We make cleaning brushes for solar parks, and our customers now ask for a machine that cleans whole rows with one operator.
We need a tracked cleaning robot with roller brushes that drives over the glass by radio control, with a pole that brings it water and power.

1. Volume is 40 a year, as a middle-priced product. We are a small workshop with two fitters, and can't pay for moulds that only this robot uses.
2. It cleans at least 500 m² per hour of driving, in strips at least 500 mm wide, in both directions without turning round. It leaves no track marks.
3. It works on wet glass sloping up to 15°, across 20 mm gaps between modules. Average pressure under the tracks stays below 20 kPa.
4. It weighs at most 20 kg and, without the pole, fits 900 x 900 x 350 mm. Each lifting handle takes 180 N.
5. Water comes through our hose valve (male G1/2) at 3 bar, with surges to 6 bar. It uses at most 6 L/min.
6. Power comes from our 24 V, 20 Ah pack beside the array: at most 360 W in steady work, and an hour per charge.
7. It works outdoors in spray, in air up to 35 °C. Electrical parts meet IP65.
8. It stops before a track reaches an edge. A stop button, the transmitter's stop or a lost signal halts it, and it then holds on the slope.
9. A safety tether clips on with an EN 362 carabiner of 10 to 12 mm bar. The anchor holds 1600 N in any outward direction level with the glass.
10. The pole can point ahead or to either side. It survives 60 N m from someone leaning on it, and 25 N m sideways.
11. Brush pressure is adjustable. A worn brush is changed on site with a hex key in ten minutes.
12. The cleaning head also goes on our hand-guided brushes, which come in several widths and sell far more. Their pole mount needs four M5 threads in the head's back, 87 and 133 mm either side of its middle and 41 mm above the brush axis.

# The design

**What the glass and the slope ask for**

At 20 kg and 15° the robot pulls downhill with 20 x 9.81 x sin 15° = 51 N. A strip of 574 mm needs 14.5 m/min for 500 m²/h. For each brush I allow 25 N of drag at the bristle tips, a figure to be tested: 25 x 0.08 m = 2.0 N m. The heaviest single load is the tether's 1600 N, so it gets its own path into metal.

**Two brushes, with the tracks between them**

One brush would clean ahead of the tracks one way and behind them the other, so every second pass would leave prints. I put a 160 mm roller at each end, 510 mm apart. Each reaches 287 mm from the middle and the tracks only 270 mm, so the trailing brush always wipes their marks. Tracks outside the brushes would print on glass that no brush reaches. The rollers turn opposite ways, so their drags largely cancel.

Four 40 mm tyres with 20 mm footprints would press with 20 x 9.81 / (4 x 40 x 20) = 61 kPa. A belt that lies flat over 206 mm gives 12 kPa on each side's 40 mm width, or about 15 kPa allowing for the gaps between its pads.

**Turning the rollers without growing wider**

An in-line gearmotor about 100 mm long at each end would make the heads 840 mm wide. The tether eye, which must clear the covers, would bring that to 884 mm before cover skins and plugs, which leaves almost nothing of the 900. I use 42 mm brushless worm gearmotors that lie flat on the end plates under covers 48 mm deep. Each gives 0.125 x 11.5 x 0.77 = 1.1 N m at 350 rpm. Two per roller give 2.2 N m against the 2.0 allowed, and 2.8 at their current limit.

Each motor loses 24.5 W. It sits on an aluminium back, with a heat sink standing through the end plate into the brush's draught. With an estimated 0.65 W/K it reaches 35 + 24.5 / 0.65 = 73 °C when dry; its driver cuts out at 80 °C. Sun on the cover comes on top; if that trips it, the heat sink must grow.

Stainless stub shafts stay in the end plates, in 6001 bearings behind lip seals. The acetal hubs of the roller slip over 13 mm squares from below, and one M4 screw across each slot keeps them there. Two screws therefore release a roller downward. It floats 1.5 mm each way, because its polypropylene core grows more than the aluminium wall.

**Setting the bristles**

Each head swings on a 16 mm cross rod, from 6° down to 2° up. That gives about 21 mm of bristle engagement or 7 mm of lift. An M6 nut on each side clamps it through a piece of aluminium box tube, so the clamp doesn't rely on plastic that creeps. The tube's two narrow walls are the stops.

**Tracks**

Each track is a T10 belt, 650 x 40 mm, with rubber pads. It runs on three 22-tooth wheels and a raised tensioner, which two jack screws lift. A 35 W planetary motor gives 2.9 N m at 91 rpm. One turn is 220 mm, so the robot travels at 20 m/min. Both tracks together push with 2 x 2.9 / 0.035 = 166 N against 51 N of slope, which leaves room for hose drag and turning. The brake holds 0.2 x 33 = 6.6 N m per track before gear losses, and the slope needs 0.9.

**Pole and tether**

The pole is 25 x 1.4 mm aluminium tube. At 60 N m its root, at the socket's mouth, sees 53.6 N m / 580 mm³ = 92 MPa, against 170 at yield. A pin through hub and post takes this moment at the level stop: 60 / 0.02 = 3 kN, or 10 MPa on the hub. This bends the 8 mm pin with 1.5 kN x 18.4 mm = 28 N m, or 550 MPa. Its 304 steel yields at about 210, so a hardened pin must replace it. The post turns by hand on a fixed hollow spindle, so the leads inside never twist in the control box. A 4 mm index pin at 65 mm radius locks it ahead or to either side; 25 N m puts 385 N on it, 3.5 mm from its guide: 385 x 3.5 / 6.3 = 214 MPa in bending, about its yield. It must grow to 5 mm, which halves that.

The robot itself starts to tip at about 16 x 9.81 x 0.103 = 16 N m over its front wheels, and the pole's own weight already takes about 2 of them. The pole therefore can't carry a long hose. Hose and cable are tied to the tether, and only their last metre hangs on the pole. Someone leaning on it with 60 N m still tips the robot, but over glass only by about 17°: the pole's end, 0.19 m up and 0.61 m ahead of the front wheels, then lands. Past an edge only the motor covers catch it, 0.27 m ahead of the middle, and 16 x 9.81 x 0.27 - 2 = 40 N m against 60 x (1 - 0.27 / 0.78) = 39 N m is too close to trust. Down a 15° slope, cos 15° alone brings the 40 to 39, and the height of the centre of mass takes more, so it goes over. Skids further out must catch it, and a lean there must be tested before release.

The tether eye is one piece with its two legs, cut from 15 mm aluminium. A screwed-in eye bolt would be weak in slanted pulls. Two M6 screws run through the track frame into the cross rods. The eye stands 122 mm out and the feet 103 mm apart, so one screw sees at most about 2.1 kN before prying, against 20.1 x 450 = 9.0 kN at yield.

**Water**

Each head has a 20 mm spray bar with three fan nozzles of 0.8 L/min at 3 bar. At 6 bar its end plugs push with 0.6 x 227 mm² = 136 N, so each is pinned.

**Making 40 a year**

- **Extrusions:** Hood and wall are constant sections. The robot alone uses about 50 m of each a year, too little for a die, but the hand-guided brushes share them at any length.
- **Plates:** Deck and track plates are 4 mm 5052 aluminium, laser-cut. Steel would add about 1.8 kg.
- **Prints:** End plates, covers, brackets, wheels, post and boxes are ASA, which stands sunlight and needs no mould. Bearing seats are bored afterwards, and threads are brass inserts or bonded bushes. The boxes are printed solid and sealed.
- **Turned parts:** Shafts, axles and spacers are stainless or aluminium bar.

Motors, belts, bearings, seals, nozzles, sensors and connectors are bought.

**Leads and stopping**

Supply cable and feed tube run inside the pole and bow between the post's cheeks, which gives slack for raising it. The board hangs in a box under the deck. The main relay's coil and the brakes return to ground only through the stop button and the receiver's fail-safe relay in series, and the controller can't bridge them. Four ultrasonic sensors look down about 220 mm ahead of the end wheels. Their 40 mm spot bridges the module gaps.

**Assembly and service**

Deck, spindle and post come first, then rods and brackets, the tracks, the finished heads and the pole. The control box follows, hanging on loops of its leads while it is plugged in. The rollers go in last, from below. A belt change means taking off the outer track plate and the wheels, because the belt can't stretch over the flanges.

**Check against the brief**

- Volume: suits 40 a year, with no moulds. Cost and the two fitters' hours: not worked out, and due before release.
- Output: met on paper, 0.574 x 20 x 60 = 689 m²/h in 574 mm strips, both ways. Freedom from marks: to be tested.
- Slope: thrust and brakes met. Grip needs a friction of 0.27 before hose drag, and firm bristles take weight off the tracks; to be tested.
- Pressure: met, about 15 kPa at 20 kg. Gaps: to be tested.
- Mass: 16 kg by estimate, up to 18.4 kg with prints counted solid; to be weighed.
- Size: met, about 750 x 780 mm and under 300 mm high.
- Handles: about 6 MPa in the bar at 180 N, against some 40 for ASA and half that across its layers, met. Grip in work gloves: missed, as fingers have only 18 mm above the hood. The bar must stand higher, by a height to be tried in work gloves, so that nobody drops the robot. The water tubes then need a new way, clear of the hands and with slack for the pole's turn, as the front one runs through that gap and the rear one just above its bar. The heads' connectors and their leads must move aside too, as they rise in the middle of each grip, close behind the bar. The pole passes only 34 mm above the present front bar, so it must be raised or turned aside for lifting.
- Water: G1/2 met; 4.8 L/min at 3 bar met; a surge to 6 bar gives 4.8 x √2 = 6.8, missed, so a pressure reducer must be added. Sealing at 6 bar: to be tested.
- Power: about 15 A, so 360 W with nothing in reserve, to be measured (if it is more, the bristles must press less); 20 / 15 = 1.3 h, met.
- IP65 and 35 °C: to be tested. The motor covers only shed spray and drain; the motors themselves carry the rating.
- Edge stop: to be tested. Stop circuit: met by its wiring.
- Tether: to be tested. The fillets at the feet are the weak spot, at an estimated 106 MPa against 160. The first one must be pulled to 1600 N, straight out and slanted, before release.
- Pole: positions met; 60 and 25 N m met on paper by the tube, missed by both pins until they are changed, then to be tested on the printed post. The robot itself tips long before 60 N m, and past an edge on the slope it goes over until it has skids, which are to be tested. To turn it, the operator must raise it 15° and lift the plunger.
- Brush: pressure adjustable, met. Change takes two screws; the ten minutes are to be tested.
- Pole mount: met, with four M5 rivet nuts at 87 and 133 mm, 41 mm above the axis.

The model that follows still has the low handle bars, with the tubes and the heads' connectors where the hands go. These bars hold up its release, and so does the lean past an edge, untested and still without skids, because either can hurt someone.

design.py (build123d, millimetres) builds the pieces and their assembly, and ends with product, the parts list, where each made piece names the folder of its shop programs. Its other words: bodies: what moves as one, the first standing still; joins: how the copies of a body hold; joints: a tree, each at 0 in the pose drawn; stops: copies that meet at the end of a range; couples: gears, screws, belts and cables; rolls: how it runs on the floor; cables: drawn only; order: each copy with the way it comes from, and how far; show: about six seconds of the product at work; along: threaded on before the wire is fixed; yearly: how many are made in a year; spec: the ratings, loads, sizes and flows of such a product; drives: what moves each axis. Part 1 of 4:

FILE: design.py
"""Tracked solar panel cleaning robot with two roller brushes and a pole for water and power."""
import functools
import math

from build123d import *


# ---------------------------------------------------------------- sizes
# X is travel, Y runs along the brushes, Z is normal to the glass.
CLEAR = {3: 3.4, 4: 4.5, 5: 5.5, 6: 6.6, 8: 9}  # clearance holes, ISO 273
PITCH = {3: 0.5, 4: 0.7, 5: 0.8, 6: 1, 8: 1.25}
HEAD_D = {3: 5.5, 4: 7, 5: 8.5, 6: 10}  # ISO 4762
FLATS = {3: 5.5, 4: 7, 5: 8, 6: 10, 8: 13, 16: 24}  # ISO 4032
LEAD = 0.5  # lead-in chamfer
GASKET_T, GASKET_GAP, LAND_D = 1.5, 1, 7  # foam gaskets are squeezed by a third, down to lands round the screws
PLUG_SQUEEZE = 1.2  # on the diameter of a rubber insert, which so closes on its cables
BEARING_BORE, BEARING_D, BEARING_W, BEARING_RING_D = 12, 28, 8, 17.1  # 6001-2RS
SMALL_BORE, SMALL_D, SMALL_W, SMALL_RING_D = 6, 19, 6, 10.2  # 626-2RS
SHAFT_PLAY, PIN_FIT, SEAT_FIT = 0.02, 0.03, 0.09  # off a shaft; off a reamed hole; off a printed bearing seat
G18, G14, G12 = (9.73, 0.907), (13.16, 1.337), (20.96, 1.814)  # ISO 228 pipe threads: diameter, pitch
GLUE_PLAY = 0.2
BUSHES = {  # brass bushes that are bonded into the prints: thread, outside diameter, length
    "nozzle": (G18, 12.5, 9), "fitting": (G14, 16, 9), "valve": (G12, 25, 13), "socket": ((16, 1.5), 19, 13), "connector": ((12, 1.5), 14.5, 8),
}

# Brush head. Its own frame has the brush axis as origin, u outward and w up.
BRUSH_X, BRUSH_Z, HEAD_TILT = 255, 80, 3.5
HEAD_DOWN, HEAD_UP = 6, 2  # 21 mm of bristle engagement, 7 mm of lift
BRUSH_R, CORE_D, CORE_BORE, BRUSH_L = 80, 60, 50, 574
TUFTS, TUFT_RINGS, TUFT_ROOT, TUFT_TIP, ROWS, ROW_DEPTH = 32, 3, 4, 15, 96, 0.35
HUB_L, HUB_FLANGE, HUB_HOLLOW, HUB_WEB, STUB_D, PIN_Y, PIN_D, PIN_L = 24, 11, 40, 4, 16, BRUSH_L / 2 - TUFT_TIP + 2, 5, 55
DOG, DOG_PLAY, DOG_DEPTH, DOG_CORNER, DOG_ANGLE = 13, 0.1, 10, 2, 115  # each hub hangs by a slot on the square of its stub shaft
KEEPER_SEAT, KEEPER_BORE, KEEPER_SINK_D = 15, 4.1, 7.5  # one screw across the slot keeps it there
END_FLOAT, STUB_TO = 1.5, 355  # the roller floats so far each way on the squares, as its core grows with heat
CLIP_D, CLIP_T, CLIP_GROOVE = 11.5, 1, 1.1  # DIN 471 for a 12 mm shaft
KEY_W, KEY_L, KEY_Y, KEY_SEAT = 4, 20, 342, 2.5  # DIN 6885 A 4 x 4 x 20
WALL_L, WALL_U, WALL_T, WALL_LOW, WALL_TOP, WALL_SKIN = 600, -107, 20, -18, 62, 1.5
PORT_U, PORT_W, PORT_D, PORT_THREAD = WALL_U + WALL_T / 2, (3, 32), 8.2, 16  # screw ports
LEAD_U, LEAD_Y, LEAD_HOLE, LEAD_RAMP, BACK_LEAD_AT = -91.8, -19, 13, 17, (-112, 36.5)  # way of the harness
LEADS = {"motor": (40, 4.5), "tail": (44.5, 4), "sensor": (48.5, 3)}  # height in the wall's upper chamber, and diameter
SPLICE_Y, SPLICE_L, SPLICE_W, SPLICE_T = 15, 40, 16, 6
LEAD_PLUG_D, LEAD_PLUG_L, SENSOR_PLUG_U = 10, 36, 6
MOTOR_PLUG_W, MOTOR_PLUG_Z, MOTOR_PLUG_THREAD, ELBOW, ELBOW_TAIL = 28, 16, 6, 13, 15  # the angled plug on the driver's end
HOOD_R, HOOD_T, HOOD_NOSE, HOOD_FROM, HOOD_BAND, HOOD_TO, HOOD_SHELF, HOOD_CORNER = 102, 1.5, 8, 66, 78, 130, 76, 10
HOOD_SEAM, WALL_SEAM, WALL_SEAM_W = 1.2, 0.8, 58.5
GROOVE, GROOVE_PLAY = 6, 0.3  # the hood's seat in the end plates
PLATE_T, LOBE_T, ARCH_R, PLATE_U, SHOULDER_W = 20, 10, 108, -110, 82
END_Y = WALL_L / 2 + PLATE_T
WINDOW_R, WINDOW_SILL, WINDOW_ANGLE = (65, 86), 57, 62
SEAT_FLOOR, SEAL_W, SEAT_BOSS_D = 4, 7, 42
BAR_U, BAR_W, BAR_D, BAR_SKIN, BAR_L, BAR_BOSS_R, BAR_BOSS_L, JET_HOLE = 92, 76, 20, 1.5, 620, 15, 26, 5
BAR_MOUTH_D, BAR_MOUTH_L, BAR_LEAD_ANGLE = 18.2, 7, 15  # the O-ring passes the pin holes untouched, and a cone then squeezes it
PLUG_L, PLUG_FLANGE, PLUG_GROOVE_D, PLUG_GROOVE_W = 17, 2, 13.8, 2.65
PLUG_PIN_D, PLUG_PIN_Z = 3, -4.5  # a cross pin holds each plug against the water
SADDLE_Y, SADDLE_L, SADDLE_R, SADDLE_EAR, SADDLE_EAR_R, SADDLE_FLANGE, SADDLE_GAP = 210, 30, 14, 19, 6, 6.5, 0.8
SADDLE_BLEND = 2
SPOUT_D, SPOUT_L, INLET_D, INLET_L, NOZZLE_L, FITTING_L = 18, 29, 22, 26, 15, 15
SEAL_D, SEAL_FLOOR = 11, 12
JET_AIM = (20, 45)  # front and rear bar, outward from straight down
CLAMP_Y, CLAMP_L, CLAMP_R, CLAMP_EDGE, CLAMP_STEP_U, CLAMP_RECESS, CLAMP_RIB = 105, 24, 14, 1.5, 44, 4, 3
COVER_U, COVER_TOP, COVER_LOW, COVER_STEP, COVER_DEPTH, COVER_SKIN, COVER_CHAMFER = -136, 47, -7, -36, 48, 2.4, 12
COVER_LOBE = [(COVER_STEP, -27), (-28, -28), (-20, -36), (20, -36), (35, 26), (13, COVER_TOP)]
NOSE_R, NOSE_BLEND, COVER_BLEND, FLANGE_BLEND = 90, 8, 2, 4
BACK_T, FLANGE_T, FLANGE_TOP, FLANGE_LOW = 2, 3, 58, -18
COVER_SCREWS = [(-105, 52), (-88, 52), (-21, 52), (-50, -12), (-102, -12)]  # into the end plate
BACK_SCREWS = [(-122, 52)]  # into a nut behind the cover back
WORM_CASE_R, WORM_CASE_T, WORM_W, WORM_HUB_D = 29, 34, 19, 20
STATOR, STATOR_CORNER, STATOR_U, DRIVER_D, DRIVER_U = 42, 5, (-30, -88), 36, -110  # a 42 mm brushless motor, with its driver on the end
COOLING_AT, COOLING_L, COOLING_W, AIRWAY_TO = (-62, 20), 42, 45, (28, 40)  # the heat sink, and the far corner of the recess that leads the draught to it
FIN_BASE, FIN_TOP, FIN_T, FIN_PITCH, FINS = 3, 25, 1.2, 5, 8
COOLING_STUDS = [(COOLING_AT[0], COOLING_AT[1] + s * 15) for s in (-1, 1)]
WORM_SCREW_R, WORM_SCREW_ANGLES = 24, (-20, -90, -160)
SENSOR_AT, SENSOR_L, SENSOR_H, SENSOR_T, BEAM_U, BEAM_D = (59.5, 60.5), 31, 23, 12, 68.5, 11  # the beam meets the glass 220 ahead of the end wheel
SENSOR_SCREWS = [(SENSOR_AT[0] + s * 11, SENSOR_AT[1] + 7) for s in (-1, 1)]
SENSOR_OUTLET = (SENSOR_AT[0] - SENSOR_L / 2, 52)
NUB_AT, NUB_R = (59, 42.5), 4
HANDLE_Y, HANDLE_LEG, HANDLE_T, HANDLE_TOP, HANDLE_BAR, HANDLE_SCREW_W = 75, 20, 16, 112, 18, (-10, 50)
HANDLE_POCKET, HANDLE_SKIN = 46, 4
JBOX_Y, JBOX_LOW, JBOX_TOP, JBOX_T, JBOX_SKIN, JBOX_ROOF = 30, 2, 69, 20, 3, 13
JBOX_EAR_Y, JBOX_EAR_T, JBOX_SCREW_W, JBOX_LEAN = 36, 5, (22, 52), 25
JBOX_PLUG_W, JBOX_PLUG_L, JBOX_LOOP_OUT = 10, 21, 14.2  # the harness ends in a plug on a loop that lets the box come 120 off the wall
SPARE_Y, SPARE_W = (87, 133), 41  # screws for the pole mount of the single brush
BRACKET_T, BRACKET_TOP, BRACKET_FOOT, BRACKET_EYE_R, BRACKET_SCREW_W, BRACKET_ARM, GUSSET_T = 22, 60, 13, 15, (13, 50), 15, 15
FOOT_W, FOOT_LAND = 30, 4
LIMITER_L, LIMITER_W, LIMITER_SKIN, LIMITER_PROUD = 20, 10, 1.5, 0.5  # the height nut closes on a piece of box tube, and not on the print
RIVET_NUT_L = 11

# Tracks
TRACK_Y, TRACK_GAP, SIDE_T, SIDE_R = 242, 48, 4, 25
INNER_Y, OUTER_Y = TRACK_Y - TRACK_GAP / 2 - SIDE_T, TRACK_Y + TRACK_GAP / 2 + SIDE_T
SIDE_WINDOW_D = 26
WHEEL_X, WHEEL_Z, WHEEL_TEETH, WHEEL_L, FLANGE_D, FLANGE_W, RECESS_D, RECESS = 103, 42.1, 22, 46, 74, 2.5, 54, 3
WHEEL_HEX, WHEEL_SLOT, AXLE_D, AXLE_THREAD = 22, 9, 15, 12
BELT_PITCH, BELT_TEETH, BELT_W, BELT_LINE, BELT_BACK, BELT_TOOTH = 10, 65, 40, 0.92, 2, 2.5  # T10, ISO 17396
PADS, PAD_T, PAD_GAP = 32, 6, 2.5
IDLER_TEETH, IDLER_L, IDLER_X, IDLER_Z = 14, 26, 47, 95.7
YOKE_W, YOKE_EYE, YOKE_CHEEK, YOKE_LOW, YOKE_BRIDGE, YOKE_SLIDE, YOKE_PLAY = 24, 20, 10, 19, 71, 3, 0.3
JACK_X, JACK_LOW, JACK_TOP, JACK_LUG, JACK_L = 66, 75, 84, 11, 20  # two screws stand on the plates' edges and lift the yoke
ROD_X, ROD_Z, ROD_D, ROD_THREAD, SPACER_Z, SPACER_D = WHEEL_X / 2, 56, 16, 18, 28, 14
SPIGOT_D, SPIGOT_L = 8.4, 3.5  # locates each spacer in the inner plate
STUD_X, STUD_Z, STUD_EAR_R, STUD_D, STUD_L = 130, 66, 9, 6, 40
OUTRIGGER_L, OUTRIGGER_T, OUTRIGGER_FOOT, OUTRIGGER_PAD, OUTRIGGER_LEG = 122, 15, 10, 14, 12  # its length runs to the middle of the eye
TETHER_EYE_D, TETHER_HOLE, TETHER_SINK_D = 40, 20, 24  # the eye takes an EN 362 carabiner of 10 to 12 mm bar
MOTOR_D, MOTOR_L, MOTOR_PILOT, MOTOR_CIRCLE, MOTOR_SHAFT, MOTOR_SHAFT_L, MOTOR_KEY = 42, 134, 25, 35, 10, 30, 3
BRAKE_D, BRAKE_L = 28, 34  # brake and encoder
DRIVE_HUB_L, MOTOR_COLLAR, STUB_AXLE_FLATS = 34, 6, 13

# Deck and control box
DECK_L, DECK_W, DECK_T, DECK_SCREW_X, BEARER_Y = 190, 220, 4, 85, 100
SEAM_Y, SEAM_W, SEAM_DEPTH = 54, 0.2, 0.3
DECK_LOW = ROD_Z + ROD_D / 2
DECK_TOP = DECK_LOW + DECK_T
BEARER_W, BEARER_LOW, BEARER_WAIST, BEARER_GAP, DOWEL_D, DOWEL_L, DOWEL_DEPTH = 10, 38, 50, 0.2, 4, 14, 10
BOX_L, BOX_W, BOX_LOW, BOX_SKIN, BOX_SCREW_X, BOX_SCREW_Y = 82, 180, 16, 3, 35, 84
BOX_SCREW_Z, BOX_PORT_Y, BOX_PORT_Z = DECK_TOP - 45, 50, 36.5
BOX_RIM, BOX_GASKET_T, BOX_GAP = 5.5, 3, 2
BOARD_L, BOARD_W, BOARD_T, BOARD_Z = 68, 152, 1.6, 23
BOARD_SCREWS = [(x, y) for x in (-29, 29) for y in (-71, 0, 71)]
PLUG_AT = {"supply": (-20, 26, 0), "front": (24, -29, 180), "rear": (9, -29, 180), "right": (2, -62, -90), "left": (2, 62, -90)}  # mouths of the board's lying sockets, and their turn from +Y
BOARD_PLUGS = {"supply": (15.5, 8.2, 16), "head": (9.8, 7.4, 7), "track": (12.8, 7.4, 7)}  # width, height and length outside the socket
BOARD_PEGS, PEG_BACK, PEG_D = {"front": [0], "rear": [0], "right": [-2.35, 2.35], "left": [-2.35, 2.35]}, 4.6, 3  # holes for the pegs of the Micro-Fit sockets
RADIO_AT, STOP_PLUG_AT, STOP_PORT_Y = (19, 11), (-29, 58), 36
RECEIVER_Y, RECEIVER_Z, RECEIVER_L, RECEIVER_W, RECEIVER_T = -8, 43, 44, 18, 12
ANTENNA_AT, ANTENNA_L, ANTENNA_STUD = (-21, 77.5), 135, 10  # beside the post, with the deck as its ground plane
BUTTON_AT, BUTTON_D, BUTTON_THREAD, BUTTON_BACK, BUTTON_BEZEL, BUTTON_STROKE = (-78, 72), 30, 16, 20, 6, 4  # behind the post

# Swivel: the post's plate turns between two thrust flanges on a spindle that stands still with its leads
SPINDLE_D, SPINDLE_BORE, SPINDLE_MOUTH, SWIVEL_FLANGE_D, SWIVEL_FLANGE_T, SWIVEL_SCREW_R = 36, 19, 32, 68, 11, 24
SWIVEL_THREAD, SWIVEL_DRILL, SWIVEL_PIN_DEPTH = 7.5, 9, 4  # blind holes, which let no water into the control box
FACE_RING_D, FACE_GROOVE_W, FACE_GROOVE = 60, 2.5, 1.55  # O-ring 60 x 2 under the deck
BUSH_D, BUSH_L, BUSH_FLANGE_D, BUSH_FLANGE, SPINDLE_PLAY, TURN_PLAY = 39, 2.8, 64, 2, 0.1, 0.3
TURN_L, TURN_W, TURN_T, TURN_Z, SWIVEL_RANGE, SWIVEL_PIN, SWIVEL_PIN_R = 70, 78, 6, DECK_TOP + BUSH_FLANGE, 90, 6, 25.5
LID_Z, LID_T, LID_PILOT, LID_SCREW_R, LID_THREAD, LID_DRILL = TURN_Z + TURN_T + BUSH_FLANGE + TURN_PLAY, 7, 1, 14.5, 11.5, 13.5  # the swivel cap
SPINDLE_LOW, SPINDLE_TOP = DECK_LOW - SWIVEL_FLANGE_T, LID_Z + LID_PILOT
GROMMET_D, GROMMET_L, GROMMET_SQUEEZE, GROMMET_TOP = 22, 10, 1.5, LID_Z + LID_T + 2
SPINDLE_WAYS = {"supply": ((-3, 3), 8), "front": ((5.2, 0), 5.5), "rear": ((0, -4.6), 5.5)}
LOCK_R, LOCK_ANGLE, LOCK_EAR_R, LOCK_THREAD, LOCK_PIN, LOCK_HEX_L, LOCK_STROKE = 65, 135, 8, 8, 4, 10, 6  # an index plunger behind the post locks it to the deck

# Post and arm
POST_L, POST_W, CHEEK_T, POST_TOP, POST_FLARE, POST_BASE, POST_GAP, PIVOT_Z = 76, 78, 18, 258, 12, 89, 1.1, 232
TIE_X, TIE_Y, TIE_SINK_D = 27, 30, 12
TIE_GRIP, TIE_SLEEVE_D, TIE_FLANGE = 21, 7.5, 3  # the tie screws close on metal sleeves
CORE_L, CORE_W, CORE_TOP = 34, 10, 200  # the cheeks are hollow
HUB_R, FRICTION_D, FRICTION_T, SOCKET_D, SOCKET_FROM, SOCKET_TO, CROSS_X = 27, 50, 2, 42, 42, 83, 66
FRICTION_GAP, RELIEF_D, RELIEF = 1.8, 30, 0.6  # the cheeks press only on the washers' outer ring
HUB_W = POST_W - 2 * CHEEK_T - 2 * FRICTION_GAP
ARM_RANGE, STOP_R, STOP_ANGLE, STOP_D, STOP_SEAT_D, STOP_L, STOP_FLOOR, PUNCH_D = 80, 20, 255, 8, 7.8, 70, 4, 3  # the stop pin passes one cheek and is pressed into the other; with the knobs off, a punch drives it out
KNOB_D, KNOB_L, KNOB_LOBES, KNOB_NECK_D, KNOB_NECK, KNOB_POCKET = 40, 18, 8, 26, 5, 6
POLE_D, POLE_SKIN, POLE_SEAM, COLLAR_X, COLLAR_L, COLLAR_D, POLE_RIVET_X = 25, 1.4, 380, 429, 50, 28, 402
POLE_END, SLEEVE_D, SLEEVE_SKIN, SLEEVE_L = 640, 22, 1.5, 140
CAP_SOCKET, CAP_ROOM, CAP_END, CAP_D, CAP_DROP = 28, 60, 14, 36, 28
CAP_SHELF_Z, CAP_SHELF_L, CAP_SHELF_T, CAP_WINDOW_L, CAP_WINDOW_H, CAP_DRAIN = -12, 16, 3, 28, 21, 6
VALVE_STEM, SOCKET_BOOT = 12, 6
TUBE_D, TEE_AT, TEE_ARM = 8, (102, -12, 143), 22
INLINE_AT, INLINE_WAY, INLINE_L = (-32, -54, 153), (0.6, -0.78, 0.18), 40


# ---------------------------------------------------------------- helpers
UP = (Align.CENTER, Align.CENTER, Align.MIN)
DOWN = (Align.CENTER, Align.CENTER, Align.MAX)


def polar(r, angle, centre=(0, 0)):
    return centre[0] + r * math.cos(math.radians(angle)), centre[1] + r * math.sin(math.radians(angle))


def at(x, y, z, way=(0, 0, 1), x_dir=None):
    """A place whose z axis points along way."""
    return Plane((x, y, z), x_dir=x_dir, z_dir=way).location


def in_head(x, z):
    """A point of the carriage in the front head's u and w."""
    p = Vector(x - BRUSH_X, z - BRUSH_Z).rotate(Axis.Z, -HEAD_TILT)
    return p.X, p.Y


def outline(*points):
    """A flat face through corner points, whichever way round they run."""
    area = sum(a[0] * b[1] - b[0] * a[1] for a, b in zip(points, points[1:] + points[:1]))
    return Face(Wire.make_polygon(points if area > 0 else points[::-1]))


def turned(*points):
    """A body of revolution about Z from (diameter, z) corners."""
    with BuildPart() as p:
        with BuildSketch(Plane.XZ) as s:
            add(outline(*[(d / 2, z) for d, z in points]))
        revolve(s.sketch, Axis.Z)
    return p.part


def ring(bore, d, low, high):
    return turned((bore, low), (d, low), (d, high), (bore, high))


def hexagon(flats, low, high):
    with BuildPart() as p:
        with BuildSketch(Plane.XY.offset(low)) as s:
            RegularPolygon(flats / 2, 6, major_radius=False)
        extrude(s.sketch, high - low)
    return p.part


def bore(places, d, depth):
    """Cuts round holes into the piece that is being built, from each place down its z axis."""
    add([p * Solid.make_cylinder(d / 2, depth, Plane.XY.offset(-depth)) for p in places], mode=Mode.SUBTRACT)


def bush_seat(place, name):
    bore([place], BUSHES[name][1] + GLUE_PLAY, BUSHES[name][2])


def lands(spots, low, gap=GASKET_GAP):
    """Rings round the screws on which a joint closes when its gasket is squeezed."""
    add([Pos(*spot) * ring(CLEAR[4], LAND_D, low, low + gap) for spot in spots])


def gasket(face, spots, thickness=GASKET_T):
    with BuildPart() as p:
        with BuildSketch():
            add(face)
            with Locations(*spots):
                Circle(LAND_D / 2 + 0.2, mode=Mode.SUBTRACT)
        extrude(amount=thickness / 2, both=True)
    return p.part


def drilled_hole(d, depth):
    """The room of a blind hole from z = 0 down, with the drill's point."""
    return turned((0, 0), (d, 0), (d, -depth), (0, -depth - 0.3 * d))


def tapped_hole(d, thread, depth):
    """The room of a blind tapped hole from z = 0 down, with the drill's point."""
    core = d - PITCH[d]
    return turned((0, 0), (d, 0), (d, -thread), (core, -thread), (core, -depth), (0, -depth - core * 0.18))


def arc_slot(centre, r, start, span, width, pin):
    """A curved slot in which a pin travels exactly from start through span."""
    short = math.degrees((width - pin) / 2 / r)
    with BuildSketch() as s:
        with BuildLine(mode=Mode.PRIVATE) as line:
            CenterArc(centre, r, start + short, span - 2 * short)
        SlotArc(line.wire(), width)
    return s.sketch


# ---------------------------------------------------------------- brush head
@functools.cache
def hood_outline():
    inner, lip = HOOD_R - HOOD_T, HOOD_R - HOOD_NOSE
    foot, corner = WALL_TOP + 0.5, (WALL_U + HOOD_CORNER, HOOD_SHELF - HOOD_CORNER)
    with BuildSketch() as s:
        with BuildLine():
            RadiusArc(polar(HOOD_R, HOOD_FROM), polar(HOOD_R, HOOD_TO), -HOOD_R)
            Line(polar(HOOD_R, HOOD_TO), (corner[0], HOOD_SHELF))
            CenterArc(corner, HOOD_CORNER, 90, 90)
            Polyline((WALL_U, corner[1]), (WALL_U, foot), (corner[0], foot), (corner[0], foot + HOOD_T), (WALL_U + HOOD_T, foot + HOOD_T), (WALL_U + HOOD_T, corner[1]))
            CenterArc(corner, HOOD_CORNER - HOOD_T, 90, 90)
            Line((corner[0], HOOD_SHELF - HOOD_T), polar(inner, HOOD_TO + 0.5))
            RadiusArc(polar(inner, HOOD_TO + 0.5), polar(inner, HOOD_BAND), inner)
            Line(polar(inner, HOOD_BAND), polar(lip, HOOD_BAND))
            RadiusArc(polar(lip, HOOD_BAND), polar(lip, HOOD_FROM), lip)
            ThreePointArc(polar(lip, HOOD_FROM), polar(HOOD_NOSE / 2, HOOD_FROM - 90, polar(HOOD_R - HOOD_NOSE / 2, HOOD_FROM)), polar(HOOD_R, HOOD_FROM))
        make_face()
    face = s.face()
    return face if face.normal_at().Z > 0 else -face


@functools.cache
def hood_seat():
    with BuildSketch() as s:
        add(hood_outline())
        offset(amount=GROOVE_PLAY, kind=Kind.INTERSECTION)
    return s.sketch


HOOD_L = WALL_L + 2 * (GROOVE - GROOVE_PLAY)


@functools.cache
def hood_section():
    with BuildSketch() as s:
        add(hood_outline())
        add(arc_slot((0, 0), HOOD_R - HOOD_NOSE / 2, HOOD_FROM, HOOD_BAND - HOOD_FROM - 2.6, HOOD_NOSE - 2 * HOOD_T, HOOD_NOSE - 2 * HOOD_T), mode=Mode.SUBTRACT)
        with Locations(polar(HOOD_R, HOOD_BAND - 0.6)):  # seam of the nose
            Circle(HOOD_SEAM / 2, mode=Mode.SUBTRACT)
    return s.face()


def make_hood():
    with BuildPart() as p:
        extrude(hood_section(), HOOD_L / 2, both=True)
    return p.part


@functools.cache
def wall_section():
    with BuildSketch() as s:
        with Locations((PORT_U, (WALL_LOW + WALL_TOP) / 2)):
            RectangleRounded(WALL_T, WALL_TOP - WALL_LOW, 2.5)
            RectangleRounded(WALL_T - 2 * WALL_SKIN, WALL_TOP - WALL_LOW - 2 * WALL_SKIN, 0.8, mode=Mode.SUBTRACT)
        with Locations(*[(PORT_U, w) for w in PORT_W]):
            Rectangle(WALL_T - WALL_SKIN, WALL_SKIN)
            Circle(PORT_D / 2)
            Circle((5 - PITCH[5]) / 2, mode=Mode.SUBTRACT)
        with Locations((WALL_U, WALL_SEAM_W)):  # line under the top edge
            Circle(WALL_SEAM / 2, mode=Mode.SUBTRACT)
    return s.face()


def both(y, heights):
    return [(s * y, w) for s in (-1, 1) for w in heights]


BRACKET_Y = INNER_Y - BRACKET_T / 2
HANDLE_SCREWS = both(HANDLE_Y - HANDLE_LEG / 2, HANDLE_SCREW_W)
BRACKET_SCREWS = both(BRACKET_Y, BRACKET_SCREW_W)
SPARE_SCREWS = [spot for y in SPARE_Y for spot in both(y, [SPARE_W])]
JBOX_SCREWS = both(JBOX_EAR_Y, JBOX_SCREW_W)
WALL_HOLES = {7: HANDLE_SCREWS + BRACKET_SCREWS + SPARE_SCREWS, 6: JBOX_SCREWS, LEAD_HOLE: [(LEAD_Y, LEADS["tail"][0])]}


def make_wall():
    with BuildPart() as p:
        extrude(wall_section(), WALL_L / 2, both=True)
        bore([at(PORT_U, w, s * WALL_L / 2, (0, 0, s)) for w in PORT_W for s in (-1, 1)], 5, PORT_THREAD)
        for d, spots in WALL_HOLES.items():
            bore([at(WALL_U, w, -y, (-1, 0, 0)) for y, w in spots], d, WALL_SKIN + 0.5)
    return p.part


WORM_SCREWS = [polar(WORM_SCREW_R, a) for a in WORM_SCREW_ANGLES]
BAR_SET_DEPTH, BAR_SET_ANGLE = 15, 20  # set screw that holds the aim of the jets


def nosed(*points):
    """A flat face that starts at the top of the cover's rounded nose, and runs through corner points to its foot."""
    foot, top = COVER_LOBE[3:5]
    with BuildSketch() as s:
        with BuildLine():
            Polyline(top, *points, foot)
            RadiusArc(foot, top, -NOSE_R)
        make_face()
        fillet(s.vertices().sort_by_distance(foot)[0], NOSE_BLEND)
    face = s.face()
    return face if face.normal_at().Z > 0 else -face


@functools.cache
def make_end_plate_right():
    """X is u, Y is w; the outer face lies on z = 0."""
    neck, chin, toe = (33, 27), (104, 84), polar(BAR_BOSS_R, -57, (BAR_U, BAR_W))
    with BuildPart() as p:
        with BuildSketch() as upper:
            Circle(ARCH_R)
            add(outline((-ARCH_R, SHOULDER_W), (ARCH_R, SHOULDER_W), (ARCH_R, ARCH_R), (-ARCH_R, ARCH_R)), mode=Mode.INTERSECT)
            add(outline((PLATE_U, WALL_LOW - 2), (COVER_STEP, WALL_LOW - 2), (COVER_STEP, neck[1]), neck, toe, (BAR_U, chin[1]), (0, chin[1]), (0, SHOULDER_W), (PLATE_U, SHOULDER_W)))
            with Locations((BAR_U, BAR_W)):
                Circle(BAR_BOSS_R)
            fillet([v for v in upper.vertices() if 60 < v.X < BAR_U - 5 and abs(v.Y - chin[1]) < 0.01], 6)
            fillet([v for v in upper.vertices() if PLATE_U + 5 < v.X < 0 and abs(v.Y - SHOULDER_W) < 0.01], 15)
        extrude(amount=-PLATE_T)
        chamfer(p.edges().filter_by(Axis.Z).group_by(Axis.X)[0].sort_by(Axis.Y)[-1], 2)
        chamfer([e for e in p.faces().sort_by(Axis.Z)[-1].edges() if e.center().Y > neck[1] + 1], 1.5)
        with BuildSketch(Plane.XY.offset(-PLATE_T)):  # lets the brush's draught and spray in to the heat sink, and out below it
            with Locations(AIRWAY_TO):
                Rectangle(AIRWAY_TO[0] - COOLING_AT[0] + COOLING_L / 2 + 1, ARCH_R, align=(Align.MAX, Align.MAX))
        extrude(amount=PLATE_T - LOBE_T, mode=Mode.SUBTRACT)
        extrude(nosed(neck, (COVER_STEP, neck[1]), *COVER_LOBE[:3]), -LOBE_T)
        with Locations((*NUB_AT, -PLATE_T)):
            Cylinder(NUB_R, SENSOR_T, align=UP)
        Cylinder(SEAT_BOSS_D / 2, PLATE_T, align=DOWN)
        with Locations((BAR_U, BAR_W, -PLATE_T)):
            Cylinder(BAR_BOSS_R, BAR_BOSS_L - PLATE_T, align=DOWN)
        with BuildSketch():  # the window that makes the arch a grip
            Circle(WINDOW_R[1])
            Circle(WINDOW_R[0], mode=Mode.SUBTRACT)
            add(outline((-ARCH_R, WINDOW_SILL), (WINDOW_SILL / math.tan(math.radians(WINDOW_ANGLE)), WINDOW_SILL), polar(ARCH_R, WINDOW_ANGLE), (-ARCH_R, ARCH_R)), mode=Mode.INTERSECT)
        extrude(amount=-PLATE_T, mode=Mode.SUBTRACT)
        extrude(Pos(0, 0, -PLATE_T) * hood_seat(), GROOVE, dir=(0, 0, 1), mode=Mode.SUBTRACT)
        inward = Vector(LEAD_U, LEADS["motor"][0]) - Vector(BACK_LEAD_AT)
        with BuildSketch(Plane((*BACK_LEAD_AT, -PLATE_T), inward, (inward.Y, -inward.X, 0))):  # the motor's lead lies in an open ramp from the wall to its grommet
            add(outline((0, 0), (LEAD_RAMP, 0), (0, LEAD_RAMP)))
        extrude(amount=LEADS["motor"][1] / 2 + 0.4, both=True, mode=Mode.SUBTRACT)
        bore([Pos(*BACK_LEAD_AT)], LEAD_HOLE + 3, PLATE_T / 2)
        with BuildSketch():  # window of the heat sink
            with Locations(COOLING_AT):
                RectangleRounded(COOLING_L + 2, COOLING_W + 2, 2)
        extrude(amount=-PLATE_T, mode=Mode.SUBTRACT)
        with BuildSketch(Plane.XY.offset(-PLATE_T)):  # pocket of the edge sensor, open to the glass
            with Locations(SENSOR_AT):
                Rectangle(SENSOR_L + 0.6, SENSOR_H + 0.6)
            with Locations((BEAM_U, SENSOR_AT[1] - SENSOR_H / 2)):
                Rectangle(BEAM_D + 1, SENSOR_H)
        extrude(amount=SENSOR_T, mode=Mode.SUBTRACT)
        lead_w, lead_d = LEADS["sensor"]
        for start, width in ((LEAD_U - lead_d, lead_d + 0.2), (SENSOR_PLUG_U - LEAD_PLUG_L / 2 - 2, LEAD_PLUG_D + 1)):  # groove of its lead, and pocket of its plug
            with Locations((start, lead_w, -PLATE_T)):
                Box(SENSOR_OUTLET[0] - start, width, (SENSOR_T + width) / 2, align=(Align.MIN, Align.CENTER, Align.MIN), mode=Mode.SUBTRACT)
        bore([at(*spot, SENSOR_T - PLATE_T, (0, 0, -1)) for spot in SENSOR_SCREWS], 4, 5.5)
        # seat of the 6001 bearing and the shaft seal
        add(turned((0, 0), (BEARING_D - 5, 0), (BEARING_D - 5, -SEAT_FLOOR), (BEARING_D - SEAT_FIT, -SEAT_FLOOR), (BEARING_D - SEAT_FIT, LEAD - PLATE_T), (BEARING_D + 2 * LEAD, -PLATE_T), (0, -PLATE_T)), mode=Mode.SUBTRACT)
        floor = BAR_L / 2 + PLUG_FLANGE + 0.3 - END_Y
        with Locations((BAR_U, BAR_W)):
            add(turned((0, floor), (BAR_D + 0.4, floor), (BAR_D + 0.4, LEAD - BAR_BOSS_L), (BAR_D + 0.4 + 2 * LEAD, -BAR_BOSS_L), (0, -BAR_BOSS_L)), mode=Mode.SUBTRACT)
        bore([at(*polar(BAR_BOSS_R + 1, BAR_SET_ANGLE, (BAR_U, BAR_W)), -BAR_SET_DEPTH, (*polar(1, BAR_SET_ANGLE), 0))], 5, 8)
        bore([Pos(PORT_U, sum(PORT_W) / 2)], WALL_T - 6, PLATE_T)  # lightening hole
        bore([Pos(PORT_U, w) for w in PORT_W], CLEAR[5], PLATE_T)
        bore([Pos(PORT_U, w) for w in PORT_W], HEAD_D[5] + 1, 8)
        bore([Pos(*spot) for spot in COVER_SCREWS + WORM_SCREWS], 5, 8)
    return p.part


def make_end_plate_left():
    with BuildPart() as p:
        add(mirror(make_end_plate_right(), Plane.XY, mode=Mode.PRIVATE))
    return p.part


@functools.cache
def cover_outline(inset=0):
    with BuildSketch() as s:
        add(nosed(COVER_LOBE[-1], (COVER_U, COVER_TOP), (COVER_U, COVER_LOW), (COVER_STEP, COVER_LOW), *COVER_LOBE[:3]))
        if inset:
            offset(amount=-inset, kind=Kind.INTERSECTION)
    return s.face()


@functools.cache
def flange_outline():
    with BuildSketch() as s:
        add(cover_outline())
        add(outline((COVER_U, COVER_TOP), (13, COVER_TOP), (4, FLANGE_TOP - 1), (-36, FLANGE_TOP - 1), (-40, FLANGE_TOP - 3), (-78, FLANGE_TOP - 3), (-82, FLANGE_TOP), (-128, FLANGE_TOP), (-133, FLANGE_TOP - 5)))
        add(outline((COVER_U, COVER_LOW), (-128, FLANGE_LOW), (COVER_STEP, FLANGE_LOW), (COVER_STEP, COVER_LOW)))
        fillet([v for v in s.vertices() if v.Y > COVER_TOP + 1], FLANGE_BLEND)
    return s.face()


def cover_body(inset):
    """The cover's outside, or with inset its room; the top and the nose are bevelled."""
    front, bevel = COVER_DEPTH - inset, COVER_CHAMFER - 0.6 * inset
    with BuildPart() as p:
        extrude(Pos(0, 0, BACK_T + GASKET_GAP) * cover_outline(inset), front - BACK_T - GASKET_GAP)
        for a, b, size in [((COVER_U, COVER_TOP), COVER_LOBE[-1], bevel), (COVER_LOBE[-1], COVER_LOBE[-2], bevel * 0.6), ((COVER_U, COVER_LOW), (COVER_U, COVER_TOP), bevel * 0.25)]:
            along = (Vector(b) - Vector(a)).normalized()
            out = Vector(-along.Y, along.X)
            with Locations(at(*(Vector(*a, front - size) - out * inset), out + Vector(0, 0, 1), along)):
                Box(500, 60, 30, align=UP, mode=Mode.SUBTRACT)
    return p.part


@functools.cache
def make_cover_right():
    seat = BACK_T + GASKET_GAP
    with BuildPart() as p:
        add(cover_body(0))
        fillet([e for e in p.edges() if e.bounding_box().min.Z > seat + 1 or (e.center().Z > seat + 1 and e.center().X < COVER_LOBE[-1][0] + 1)], COVER_BLEND)
        extrude(Pos(0, 0, seat) * flange_outline(), FLANGE_T)
        add(cover_body(COVER_SKIN), mode=Mode.SUBTRACT)
        bore([at(0, COVER_LOBE[2][1], seat + 10, (0, -1, 0))], 2.5, COVER_SKIN + 1)  # drain
        bore([Pos(*spot, seat + FLANGE_T) for spot in COVER_SCREWS + BACK_SCREWS], CLEAR[4], FLANGE_T)
        lands(COVER_SCREWS + BACK_SCREWS, BACK_T)
    return p.part


def make_cover_left():
    with BuildPart() as p:
        add(mirror(make_cover_right(), Plane.XY, mode=Mode.PRIVATE))
    return p.part


def make_cover_back():
    """The motor lies flat on one face and the heat sink on the other, both on bare metal with thermal paste."""
    with BuildPart() as p:
        extrude(flange_outline(), BACK_T)
        bore([Pos(*BACK_LEAD_AT, BACK_T)], LEAD_HOLE, BACK_T)
        bore([Pos(0, 0, BACK_T)], WORM_HUB_D + 6, BACK_T)
        bore([Pos(*spot, BACK_T) for spot in COVER_SCREWS + BACK_SCREWS + WORM_SCREWS], CLEAR[4], BACK_T)
        bore([Pos(*spot, BACK_T) for spot in COOLING_STUDS], 3, BACK_T)
    return p.part


def make_cover_gasket():
    return gasket(flange_outline() - cover_outline(COVER_SKIN), COVER_SCREWS + BACK_SCREWS)


BAR_BORE = BAR_D - 2 * BAR_SKIN
BAR_LEAD_TO = BAR_MOUTH_L + (BAR_MOUTH_D - BAR_BORE) / 2 / math.tan(math.radians(BAR_LEAD_ANGLE))
BAR_MOUTH = [(BAR_MOUTH_D + 0.6, 0), (BAR_MOUTH_D, -0.3), (BAR_MOUTH_D, -BAR_MOUTH_L), (BAR_BORE, -BAR_LEAD_TO)]


def make_spray_bar():
    """Along Y; the jets leave toward -Z."""
    with BuildPart() as p:
        with BuildSketch(Plane.XZ):
            Circle(BAR_D / 2)
            Circle(BAR_BORE / 2, mode=Mode.SUBTRACT)
        extrude(amount=BAR_L / 2, both=True)
        with Locations(*[at(0, s * BAR_L / 2, 0, (0, s, 0), (1, 0, 0)) for s in (-1, 1)]):
            add(turned((0, 0), *BAR_MOUTH, (0, -BAR_LEAD_TO)), mode=Mode.SUBTRACT)
        bore([Pos(0, y, 0) for y in (-SADDLE_Y, 0, SADDLE_Y)] + [at(0, 0, 0, (0, 0, -1))], JET_HOLE, BAR_D)
        bore([Pos(0, s * (BAR_L / 2 + PLUG_PIN_Z), BAR_D) for s in (-1, 1)], PLUG_PIN_D + 0.1, 2 * BAR_D)
    return p.part


PLUG_D, PLUG_NECK_D, PLUG_NECK_L, PLUG_GROOVE_Z = BAR_BORE - 0.2, BAR_MOUTH_D - 0.1, BAR_MOUTH_L - 0.2, -13


def make_bar_plug():
    low, high = PLUG_GROOVE_Z - PLUG_GROOVE_W / 2, PLUG_GROOVE_Z + PLUG_GROOVE_W / 2
    with BuildPart() as p:
        add(turned((0, -PLUG_L), (PLUG_D - 2 * LEAD, -PLUG_L), (PLUG_D, LEAD - PLUG_L), (PLUG_D, -PLUG_NECK_L), (PLUG_NECK_D, -PLUG_NECK_L), (PLUG_NECK_D, 0),
                   (BAR_D - 0.4, 0), (BAR_D - 0.4, PLUG_FLANGE), (0, PLUG_FLANGE)))
        add(ring(PLUG_GROOVE_D, BAR_D, low, high), mode=Mode.SUBTRACT)
        bore([at(BAR_D, 0, PLUG_PIN_Z, (1, 0, 0))], PLUG_PIN_D - PIN_FIT, 2 * BAR_D)
    return p.part


def saddle_half(boss_d=0, boss_l=0, bush=None):
    """The half of a saddle that lies above the bar, with or without a port."""
    with BuildPart() as p:
        with BuildSketch(Plane.XZ) as section:
            Circle(SADDLE_R)
            Rectangle(2 * (SADDLE_EAR + SADDLE_EAR_R + 1), 2 * SADDLE_FLANGE)
            fillet([v for v in section.vertices() if abs(v.X) < SADDLE_R], SADDLE_BLEND)
        extrude(amount=SADDLE_L / 2, both=True)
        with BuildSketch():
            flank = polar(SADDLE_EAR_R, 41, (SADDLE_EAR, 0))
            add(outline(*[(sx * x, sy * y) for sx, sy, flip in ((1, 1, 1), (-1, 1, -1), (-1, -1, 1), (1, -1, -1)) for x, y in [flank, (SADDLE_R, SADDLE_L / 2)][::flip]]))
            with GridLocations(2 * SADDLE_EAR, 0, 2, 1):
                Circle(SADDLE_EAR_R)
        extrude(amount=2 * SADDLE_R, mode=Mode.INTERSECT)
        split(bisect_by=Plane.XY.offset(SADDLE_GAP / 2))
        if bush:
            with Locations((0, 0, SADDLE_FLANGE)):
                Cylinder(boss_d / 2, boss_l - SADDLE_FLANGE, align=UP)
            fillet([e for e in p.edges(Select.LAST) if e.geom_type == GeomType.BSPLINE], SADDLE_BLEND)
            bush_seat(Pos(0, 0, boss_l), bush)
            bore([Pos(0, 0, boss_l)], JET_HOLE, boss_l)
            bore([Pos(0, 0, SEAL_FLOOR)], SEAL_D, SEAL_FLOOR)
        Cylinder(BAR_D / 2, SADDLE_L, rotation=(90, 0, 0), mode=Mode.SUBTRACT)
        bore(SADDLE_SCREWS, CLEAR[3], SADDLE_FLANGE)
    return p.part


SADDLE_SCREWS = [Pos(s * SADDLE_EAR, 0, SADDLE_FLANGE) for s in (-1, 1)]
SADDLE_INSERTS = [at(s * SADDLE_EAR, 0, SADDLE_GAP / 2, (0, 0, -1)) for s in (-1, 1)]


def make_saddle():
    with BuildPart() as p:
        add(saddle_half(SPOUT_D, SPOUT_L, "nozzle"))
    return p.part


def make_saddle_cap():
    with BuildPart() as p:
        add(saddle_half())
        bore(SADDLE_INSERTS, 4, 4)
    return p.part


def make_inlet_cap():
    with BuildPart() as p:
        add(saddle_half(INLET_D, INLET_L, "fitting"))
        bore(SADDLE_INSERTS, 4, 4)
    return p.part


CLAMP_SET_ANGLE, CLAMP_SET_R = 245, 18


def make_bar_clamp():
    """Rings the spray bar and cups the hood's nose."""
    with BuildPart() as p:
        with BuildSketch() as s:
            add(outline((BAR_U, 85), (56, 85), (47, 91), (40, 90), (24, 92), (22, 78), (68, 45), polar(CLAMP_R, -45, (BAR_U, BAR_W))))
            with Locations((BAR_U, BAR_W)):
                Circle(CLAMP_R)
            Circle(BRUSH_R + 2, mode=Mode.SUBTRACT)
            add(hood_seat(), mode=Mode.SUBTRACT)
            fillet([s.vertices().sort_by(Axis.Y)[0], s.vertices().sort_by(Axis.X)[0], s.vertices().sort_by(Axis.Y)[-1]], 2)
            fillet([v for v in s.vertices() if v.X > CLAMP_STEP_U + 5 and abs(v.Y - 85) < 0.01], 12)
        extrude(amount=CLAMP_L / 2, both=True)
        fillet([e for e in p.edges() if abs(e.center().Z) > CLAMP_L / 2 - 0.1], CLAMP_EDGE)
        with BuildSketch(mode=Mode.PRIVATE) as web:  # the jaw is thinner under the hood, above a rib
            with Locations((CLAMP_STEP_U, HOOD_R)):
                Rectangle(CLAMP_STEP_U, HOOD_R / 2, align=(Align.MAX, Align.MAX))
            Circle(BRUSH_R + 2 + CLAMP_RIB, mode=Mode.SUBTRACT)
        for s in (-1, 1):
            extrude(Pos(0, 0, s * CLAMP_L / 2) * web.sketch, CLAMP_RECESS, dir=(0, 0, -s), mode=Mode.SUBTRACT)
        with Locations((BAR_U, BAR_W)):
            add(turned((0, -CLAMP_L / 2), (BAR_D + 1.4, -CLAMP_L / 2), (BAR_D + 0.4, LEAD - CLAMP_L / 2), (BAR_D + 0.4, CLAMP_L / 2 - LEAD), (BAR_D + 1.4, CLAMP_L / 2), (0, CLAMP_L / 2)), mode=Mode.SUBTRACT)
        mouth = at(*polar(CLAMP_SET_R, CLAMP_SET_ANGLE, (BAR_U, BAR_W)), 0, (*polar(1, CLAMP_SET_ANGLE), 0))
        bore([mouth], 5, CLAMP_SET_R - BAR_D / 4)
        bore([mouth * Pos(0, 0, 20)], 8, 20)
    return p.part


HANDLE_SINK = 3


def make_handle():
    """X is y, Y is w; it lies on the wall with z = 0."""
    with BuildPart() as p:
        with BuildSketch() as s:
            add(outline((-HANDLE_Y, WALL_LOW), (HANDLE_Y, WALL_LOW), (HANDLE_Y, HANDLE_TOP), (-HANDLE_Y, HANDLE_TOP)))
            fillet(s.vertices().group_by(Axis.Y)[-1], 6)
            with Locations((0, HANDLE_TOP - HANDLE_BAR)):
                Rectangle(2 * (HANDLE_Y - HANDLE_LEG), 2 * HANDLE_TOP, align=(Align.CENTER, Align.MAX), mode=Mode.SUBTRACT)
            fillet(s.vertices().group_by(Axis.Y)[1], 2)
        extrude(amount=HANDLE_T)
        fillet(p.edges().group_by(Axis.Z)[-1], 4.5)
        with BuildSketch():  # lightening pockets between the screws
            with Locations(*both(HANDLE_Y - HANDLE_LEG / 2, [sum(HANDLE_SCREW_W) / 2])):
                RectangleRounded(HANDLE_LEG - 2 * HANDLE_SKIN, HANDLE_POCKET, 2)
        extrude(amount=HANDLE_T - HANDLE_SKIN, mode=Mode.SUBTRACT)
        bore([Pos(*spot, HANDLE_T) for spot in HANDLE_SCREWS], CLEAR[5], HANDLE_T)
        bore([Pos(*spot, HANDLE_T) for spot in HANDLE_SCREWS], HEAD_D[5] + 1.5, HANDLE_SINK)
    return p.part


def jbox_outline(top):
    with BuildSketch() as s:
        add(outline((-JBOX_Y, JBOX_LOW), (JBOX_Y, JBOX_LOW), (JBOX_Y, top), (-JBOX_Y, top)))
        with Locations((0, sum(JBOX_SCREW_W) / 2)):
            RectangleRounded(2 * JBOX_EAR_Y + 11, JBOX_SCREW_W[1] - JBOX_SCREW_W[0] + 12, 5)
        with Locations(*JBOX_SCREWS):
            Circle(CLEAR[4] / 2, mode=Mode.SUBTRACT)
    return s.sketch


def jbox_room():
    return outline((JBOX_SKIN - JBOX_Y, JBOX_LOW + JBOX_SKIN), (JBOX_Y - JBOX_SKIN, JBOX_LOW + JBOX_SKIN), (JBOX_Y - JBOX_SKIN, JBOX_TOP - JBOX_ROOF), (JBOX_SKIN - JBOX_Y, JBOX_TOP - JBOX_ROOF))


JBOX_PORT = at(0, JBOX_TOP + 2, 12, (0, *polar(1, JBOX_LEAN)), (1, 0, 0))

def make_junction_box():
    with BuildPart() as p:
        with Locations((0, (JBOX_LOW + JBOX_TOP) / 2)):
            Box(2 * JBOX_Y, JBOX_TOP - JBOX_LOW, JBOX_T, align=UP)
        chamfer(p.edges().group_by(Axis.Z)[-1], 3)
        extrude(jbox_outline(JBOX_TOP), JBOX_EAR_T)
        extrude(jbox_room(), JBOX_T - JBOX_SKIN, mode=Mode.SUBTRACT)
        with Locations(JBOX_PORT):
            Cylinder(9.5, 8, align=DOWN)
            Cylinder(9.8, 6, align=UP, mode=Mode.SUBTRACT)
        split(bisect_by=Plane.XY.offset(JBOX_T), keep=Keep.BOTTOM)
        bush_seat(JBOX_PORT, "connector")
        bore([JBOX_PORT], 8, 2 * JBOX_ROOF - 5)
        lands(JBOX_SCREWS, -GASKET_GAP)
    return p.part


def make_junction_gasket():
    return gasket(jbox_outline(WALL_TOP - 1) - jbox_room(), JBOX_SCREWS)


LIMITER_T = BRACKET_T + LIMITER_PROUD
LIMITER_ANGLE = math.degrees(math.atan2(STUD_Z - ROD_Z, STUD_X - ROD_X)) - HEAD_TILT + (HEAD_DOWN - HEAD_UP) / 2
LIMITER_AT = Pos(*in_head(ROD_X, ROD_Z)) * Rot(0, 0, LIMITER_ANGLE) * Pos(math.hypot(STUD_X - ROD_X, STUD_Z - ROD_Z), 0)


def make_height_sleeve():
    """The stud travels in it from end to end, and the nut clamps it to the track plate"""
    with BuildPart() as p:
        with BuildSketch():
            Rectangle(LIMITER_W, LIMITER_L)
            Rectangle(LIMITER_W - 2 * LIMITER_SKIN, LIMITER_L - 2 * LIMITER_SKIN, mode=Mode.SUBTRACT)
        extrude(amount=LIMITER_T / 2, both=True)
    return p.part


def make_head_bracket():
    """X is u, Y is w. It turns on the cross rod, and rests on the height sleeve that is bonded into it."""
    eye, foot, half = Vector(in_head(ROD_X, ROD_Z)), WALL_U - BRACKET_FOOT, BRACKET_T / 2
    with BuildPart() as p:
        with BuildSketch():
            add(outline((WALL_U, WALL_LOW), (WALL_U, BRACKET_TOP), (foot, BRACKET_TOP), (eye.X + 8, eye.Y + 2), (eye.X, eye.Y - BRACKET_EYE_R + 1), (eye.X + 30, WALL_LOW)))
            with Locations(eye):
                Circle(BRACKET_EYE_R)
            with Locations(in_head(WHEEL_X + 1, WHEEL_Z + 4.5)):  # room for the track motor
                Circle(MOTOR_D / 2 + 2, mode=Mode.SUBTRACT)
        extrude(amount=half, both=True)
        beside_gusset = outline((WALL_U, BRACKET_TOP), (WALL_U, BRACKET_ARM), (eye.X, BRACKET_ARM), (eye.X, BRACKET_TOP))
        for s in (-1, 1):
            extrude(Pos(0, 0, s * half) * beside_gusset, half - GUSSET_T / 2, dir=(0, 0, -s), mode=Mode.SUBTRACT)
        with BuildSketch(Plane.XZ.offset(-BRACKET_TOP)):  # the foot widens toward the wall
            flank = [(WALL_U, FOOT_W / 2), (WALL_U - FOOT_LAND, FOOT_W / 2), (foot, GUSSET_T / 2)]
            add(outline(*flank, *[(u, -z) for u, z in flank[::-1]]))
        extrude(amount=BRACKET_TOP - WALL_LOW)
        chamfer([e for e in p.edges().group_by(Axis.Y)[-1] if abs(e.center().Z) > GUSSET_T / 2], 1.5)
        with Locations(LIMITER_AT):
            Box(LIMITER_W + GLUE_PLAY, LIMITER_L + GLUE_PLAY, FOOT_W, mode=Mode.SUBTRACT)
        with Locations(eye):
            add(turned((0, -half), (ROD_D + 1.3, -half), (ROD_D + 0.3, LEAD - half), (ROD_D + 0.3, half - LEAD), (ROD_D + 1.3, half), (0, half)), mode=Mode.SUBTRACT)
        bore([at(WALL_U, w, 0, (1, 0, 0)) for w in BRACKET_SCREW_W], CLEAR[5], BRACKET_FOOT)
        bore([at(foot, w, 0, (1, 0, 0)) for w in BRACKET_SCREW_W], HEAD_D[5] + 1, 70)
    return p.part


HUB_PLAY = 0.1
KEEPER = at(DOG / 2 + DOG_PLAY + 2, -KEEPER_SEAT, HUB_FLANGE / 2, (0, -1, 0))


def make_brush_hub():
    """Z points out of the core, whose end lies at z = 0; the slot opens toward X."""
    plug, flange, half = CORE_BORE - HUB_PLAY, CORE_D - 2, (DOG + DOG_PLAY) / 2
    with BuildPart() as p:
        add(turned((0, -HUB_WEB), (HUB_HOLLOW, -HUB_WEB), (HUB_HOLLOW, -HUB_L), (plug - 2, -HUB_L), (plug, 1 - HUB_L), (plug, 0), (flange, 0), (flange, HUB_FLANGE - LEAD), (flange - 2 * LEAD, HUB_FLANGE), (0, HUB_FLANGE)))
        with BuildSketch(Plane.XY.offset(HUB_FLANGE)):
            with Locations((-half, 0)):
                RectangleRounded(CORE_D, 2 * half, DOG_CORNER, align=(Align.MIN, Align.CENTER))
        extrude(amount=-DOG_DEPTH, mode=Mode.SUBTRACT)
        bore([at(0, CORE_D / 2, PIN_Y - BRUSH_L / 2, (0, 1, 0))], PIN_D - PIN_FIT, CORE_D)
        bore([KEEPER * Pos(0, 0, KEEPER_SEAT)], KEEPER_SINK_D, KEEPER_SEAT)
        bore([KEEPER], KEEPER_BORE, KEEPER_SEAT)
        bore([KEEPER], 4, CORE_D)
    return p.part


STUB_FROM, DOG_TO = BRUSH_L / 2 + HUB_FLANGE - DOG_DEPTH + END_FLOAT, BRUSH_L / 2 + HUB_FLANGE + END_FLOAT
STUB_SHOULDER, CLIP_Y = END_Y - SEAT_FLOOR - BEARING_W, END_Y - SEAT_FLOOR + 0.1


def make_stub_shaft():
    """Z is the distance from the robot's middle. Its shoulder and a circlip keep it in its bearing when the roller is out."""
    seat, big = BEARING_BORE - SHAFT_PLAY, STUB_D - SHAFT_PLAY
    with BuildPart() as p:
        add(turned((0, STUB_FROM), (big - 2 * LEAD, STUB_FROM), (big, STUB_FROM + LEAD), (big, STUB_SHOULDER - LEAD), (big - 2 * LEAD, STUB_SHOULDER), (seat, STUB_SHOULDER), (seat, STUB_TO - LEAD), (seat - 2 * LEAD, STUB_TO), (0, STUB_TO)))
        add(ring(CLIP_D, STUB_D, CLIP_Y, CLIP_Y + CLIP_GROOVE), mode=Mode.SUBTRACT)
        with BuildSketch(Plane.XY.offset(STUB_FROM)):
            Circle(STUB_D)
            Rectangle(DOG, DOG, mode=Mode.SUBTRACT)
        extrude(amount=DOG_TO - STUB_FROM, mode=Mode.SUBTRACT)
        with BuildSketch(Plane.YZ.offset(BEARING_BORE / 2 - KEY_SEAT)):
            with Locations((0, KEY_Y)):
                SlotOverall(KEY_L, KEY_W - PIN_FIT, rotation=90)
        extrude(amount=KEY_W, mode=Mode.SUBTRACT)
    return p.part


# ---------------------------------------------------------------- tracks
def pitch_r(teeth):
    return teeth * BELT_PITCH / (2 * math.pi)


BELT_WHEELS = [((-WHEEL_X, WHEEL_Z), pitch_r(WHEEL_TEETH)), ((WHEEL_X, WHEEL_Z), pitch_r(WHEEL_TEETH)), ((IDLER_X, IDLER_Z), pitch_r(IDLER_TEETH))]


@functools.cache
def belt_runs():
    """From the rear wheel's lowest point forward: each straight run as (start along the belt, length, angle of its outward normal), and the belt's length."""
    spans = []
    for (a, ra), (b, rb) in zip(BELT_WHEELS, BELT_WHEELS[1:] + BELT_WHEELS[:1]):
        far = math.dist(a, b)
        spans.append((math.sqrt(far**2 - (ra - rb) ** 2), math.degrees(math.atan2(b[1] - a[1], b[0] - a[0]) - math.acos((ra - rb) / far))))
    runs, s = [], 0
    for k, (length, angle) in enumerate(spans):
        runs.append((s, length, angle))
        s += length + math.radians((spans[(k + 1) % 3][1] - angle) % 360) * BELT_WHEELS[(k + 1) % 3][1]
    return runs, s


def on_belt(s):
    """The place on the pitch line at s, with its x axis pointing outward."""
    k, (start, length, angle) = [run for run in enumerate(belt_runs()[0]) if run[1][0] <= s][-1]
    if s - start <= length:
        centre, r = BELT_WHEELS[k]
        return Pos(*polar(s - start, angle + 90, polar(r, angle, centre))) * Rot(0, 0, angle)
    centre, r = BELT_WHEELS[(k + 1) % 3]
    angle += math.degrees((s - start - length) / r)
    return Pos(*polar(r, angle, centre)) * Rot(0, 0, angle)


def mesh_angle(s, angle, teeth):
    """Where a wheel's groove points if the belt meets the wheel at s and angle."""
    step = belt_runs()[1] / BELT_TEETH
    return angle + math.degrees((-s % step) / pitch_r(teeth))


def belt_loop(out):
    """The face inside the line that runs so far outside the pitch line."""
    angles = [run[2] for run in belt_runs()[0]]
    with BuildSketch() as s:
        with BuildLine():
            for k, angle in enumerate(angles):
                (a, ra), (b, rb), wrap = BELT_WHEELS[k], BELT_WHEELS[(k + 1) % 3], (angles[(k + 1) % 3] - angle) % 360
                Line(polar(ra + out, angle, a), polar(rb + out, angle, b))
                CenterArc(b, rb + out, angle, wrap)
        make_face()
    return s.sketch


def make_track_belt():
    length, back = belt_runs()[1], BELT_BACK - BELT_LINE
    tooth = outline((0, -2.8), (0, 2.8), (-BELT_LINE - BELT_TOOTH, 1.7), (-BELT_LINE - BELT_TOOTH, -1.7))
    gap = outline((back + 1, -PAD_GAP / 4), (back + 1, PAD_GAP / 4), (back + PAD_T + 1, PAD_GAP), (back + PAD_T + 1, -PAD_GAP))
    with BuildPart() as p:
        with BuildSketch():
            add(belt_loop(back + PAD_T))
            add(belt_loop(-BELT_LINE), mode=Mode.SUBTRACT)
            add([on_belt(k * length / BELT_TEETH) * tooth for k in range(BELT_TEETH)])
            add([on_belt((k + 0.5) * length / PADS) * gap for k in range(PADS)], mode=Mode.SUBTRACT)
        extrude(amount=BELT_W / 2, both=True)
    return p.part


def pulley_outline(teeth):
    """T10 pulley teeth."""
    tip = pitch_r(teeth) - BELT_LINE
    with BuildSketch() as s:
        Circle(tip)
        with PolarLocations(0, teeth):
            add(outline((tip + 0.5, -3.7), (tip + 0.5, 3.7), (tip - BELT_TOOTH - 0.4, 2), (tip - BELT_TOOTH - 0.4, -2)), mode=Mode.SUBTRACT)
    return s.sketch


WHEEL_SEAT = WHEEL_L / 2 - RECESS - BEARING_W


def make_track_wheel():
    half = WHEEL_L / 2
    with BuildPart() as p:
        extrude(pulley_outline(WHEEL_TEETH), half, both=True)
        for s in (-1, 1):
            add(ring(0, FLANGE_D, s * (half - FLANGE_W), s * half))
            add(turned((0, s * half), (RECESS_D, s * half), (RECESS_D, s * (half - RECESS)), (BEARING_D + 2 * LEAD, s * (half - RECESS)), (BEARING_D - SEAT_FIT, s * (half - RECESS - LEAD)), (BEARING_D - SEAT_FIT, s * WHEEL_SEAT), (0, s * WHEEL_SEAT)), mode=Mode.SUBTRACT)
        add(hexagon(WHEEL_HEX + 0.35, -half, half), mode=Mode.SUBTRACT)  # takes the drive hub
        with BuildSketch():  # lightening slots
            with PolarLocations(0, 6):
                add(arc_slot((0, 0), (RECESS_D - WHEEL_SLOT) / 2 - 0.5, 0, 27, WHEEL_SLOT, WHEEL_SLOT))
        extrude(amount=half, both=True, mode=Mode.SUBTRACT)
    return p.part


IDLER_SEAT, IDLER_SLEEVE = IDLER_L / 2 - SMALL_W, (6.2, 10)


def make_tensioner_wheel():
    half = IDLER_L / 2
    with BuildPart() as p:
        extrude(pulley_outline(IDLER_TEETH), half, both=True)
        for s in (-1, 1):
            add(turned((0, s * half), (SMALL_D + 2 * LEAD, s * half), (SMALL_D - SEAT_FIT, s * (half - LEAD)), (SMALL_D - SEAT_FIT, s * IDLER_SEAT), (SMALL_D - 4, s * IDLER_SEAT), (SMALL_D - 4, 0), (0, 0)), mode=Mode.SUBTRACT)
    return p.part


YOKE_HALF, JACK_Z = TRACK_GAP / 2 - YOKE_PLAY, (TRACK_GAP + SIDE_T) / 2
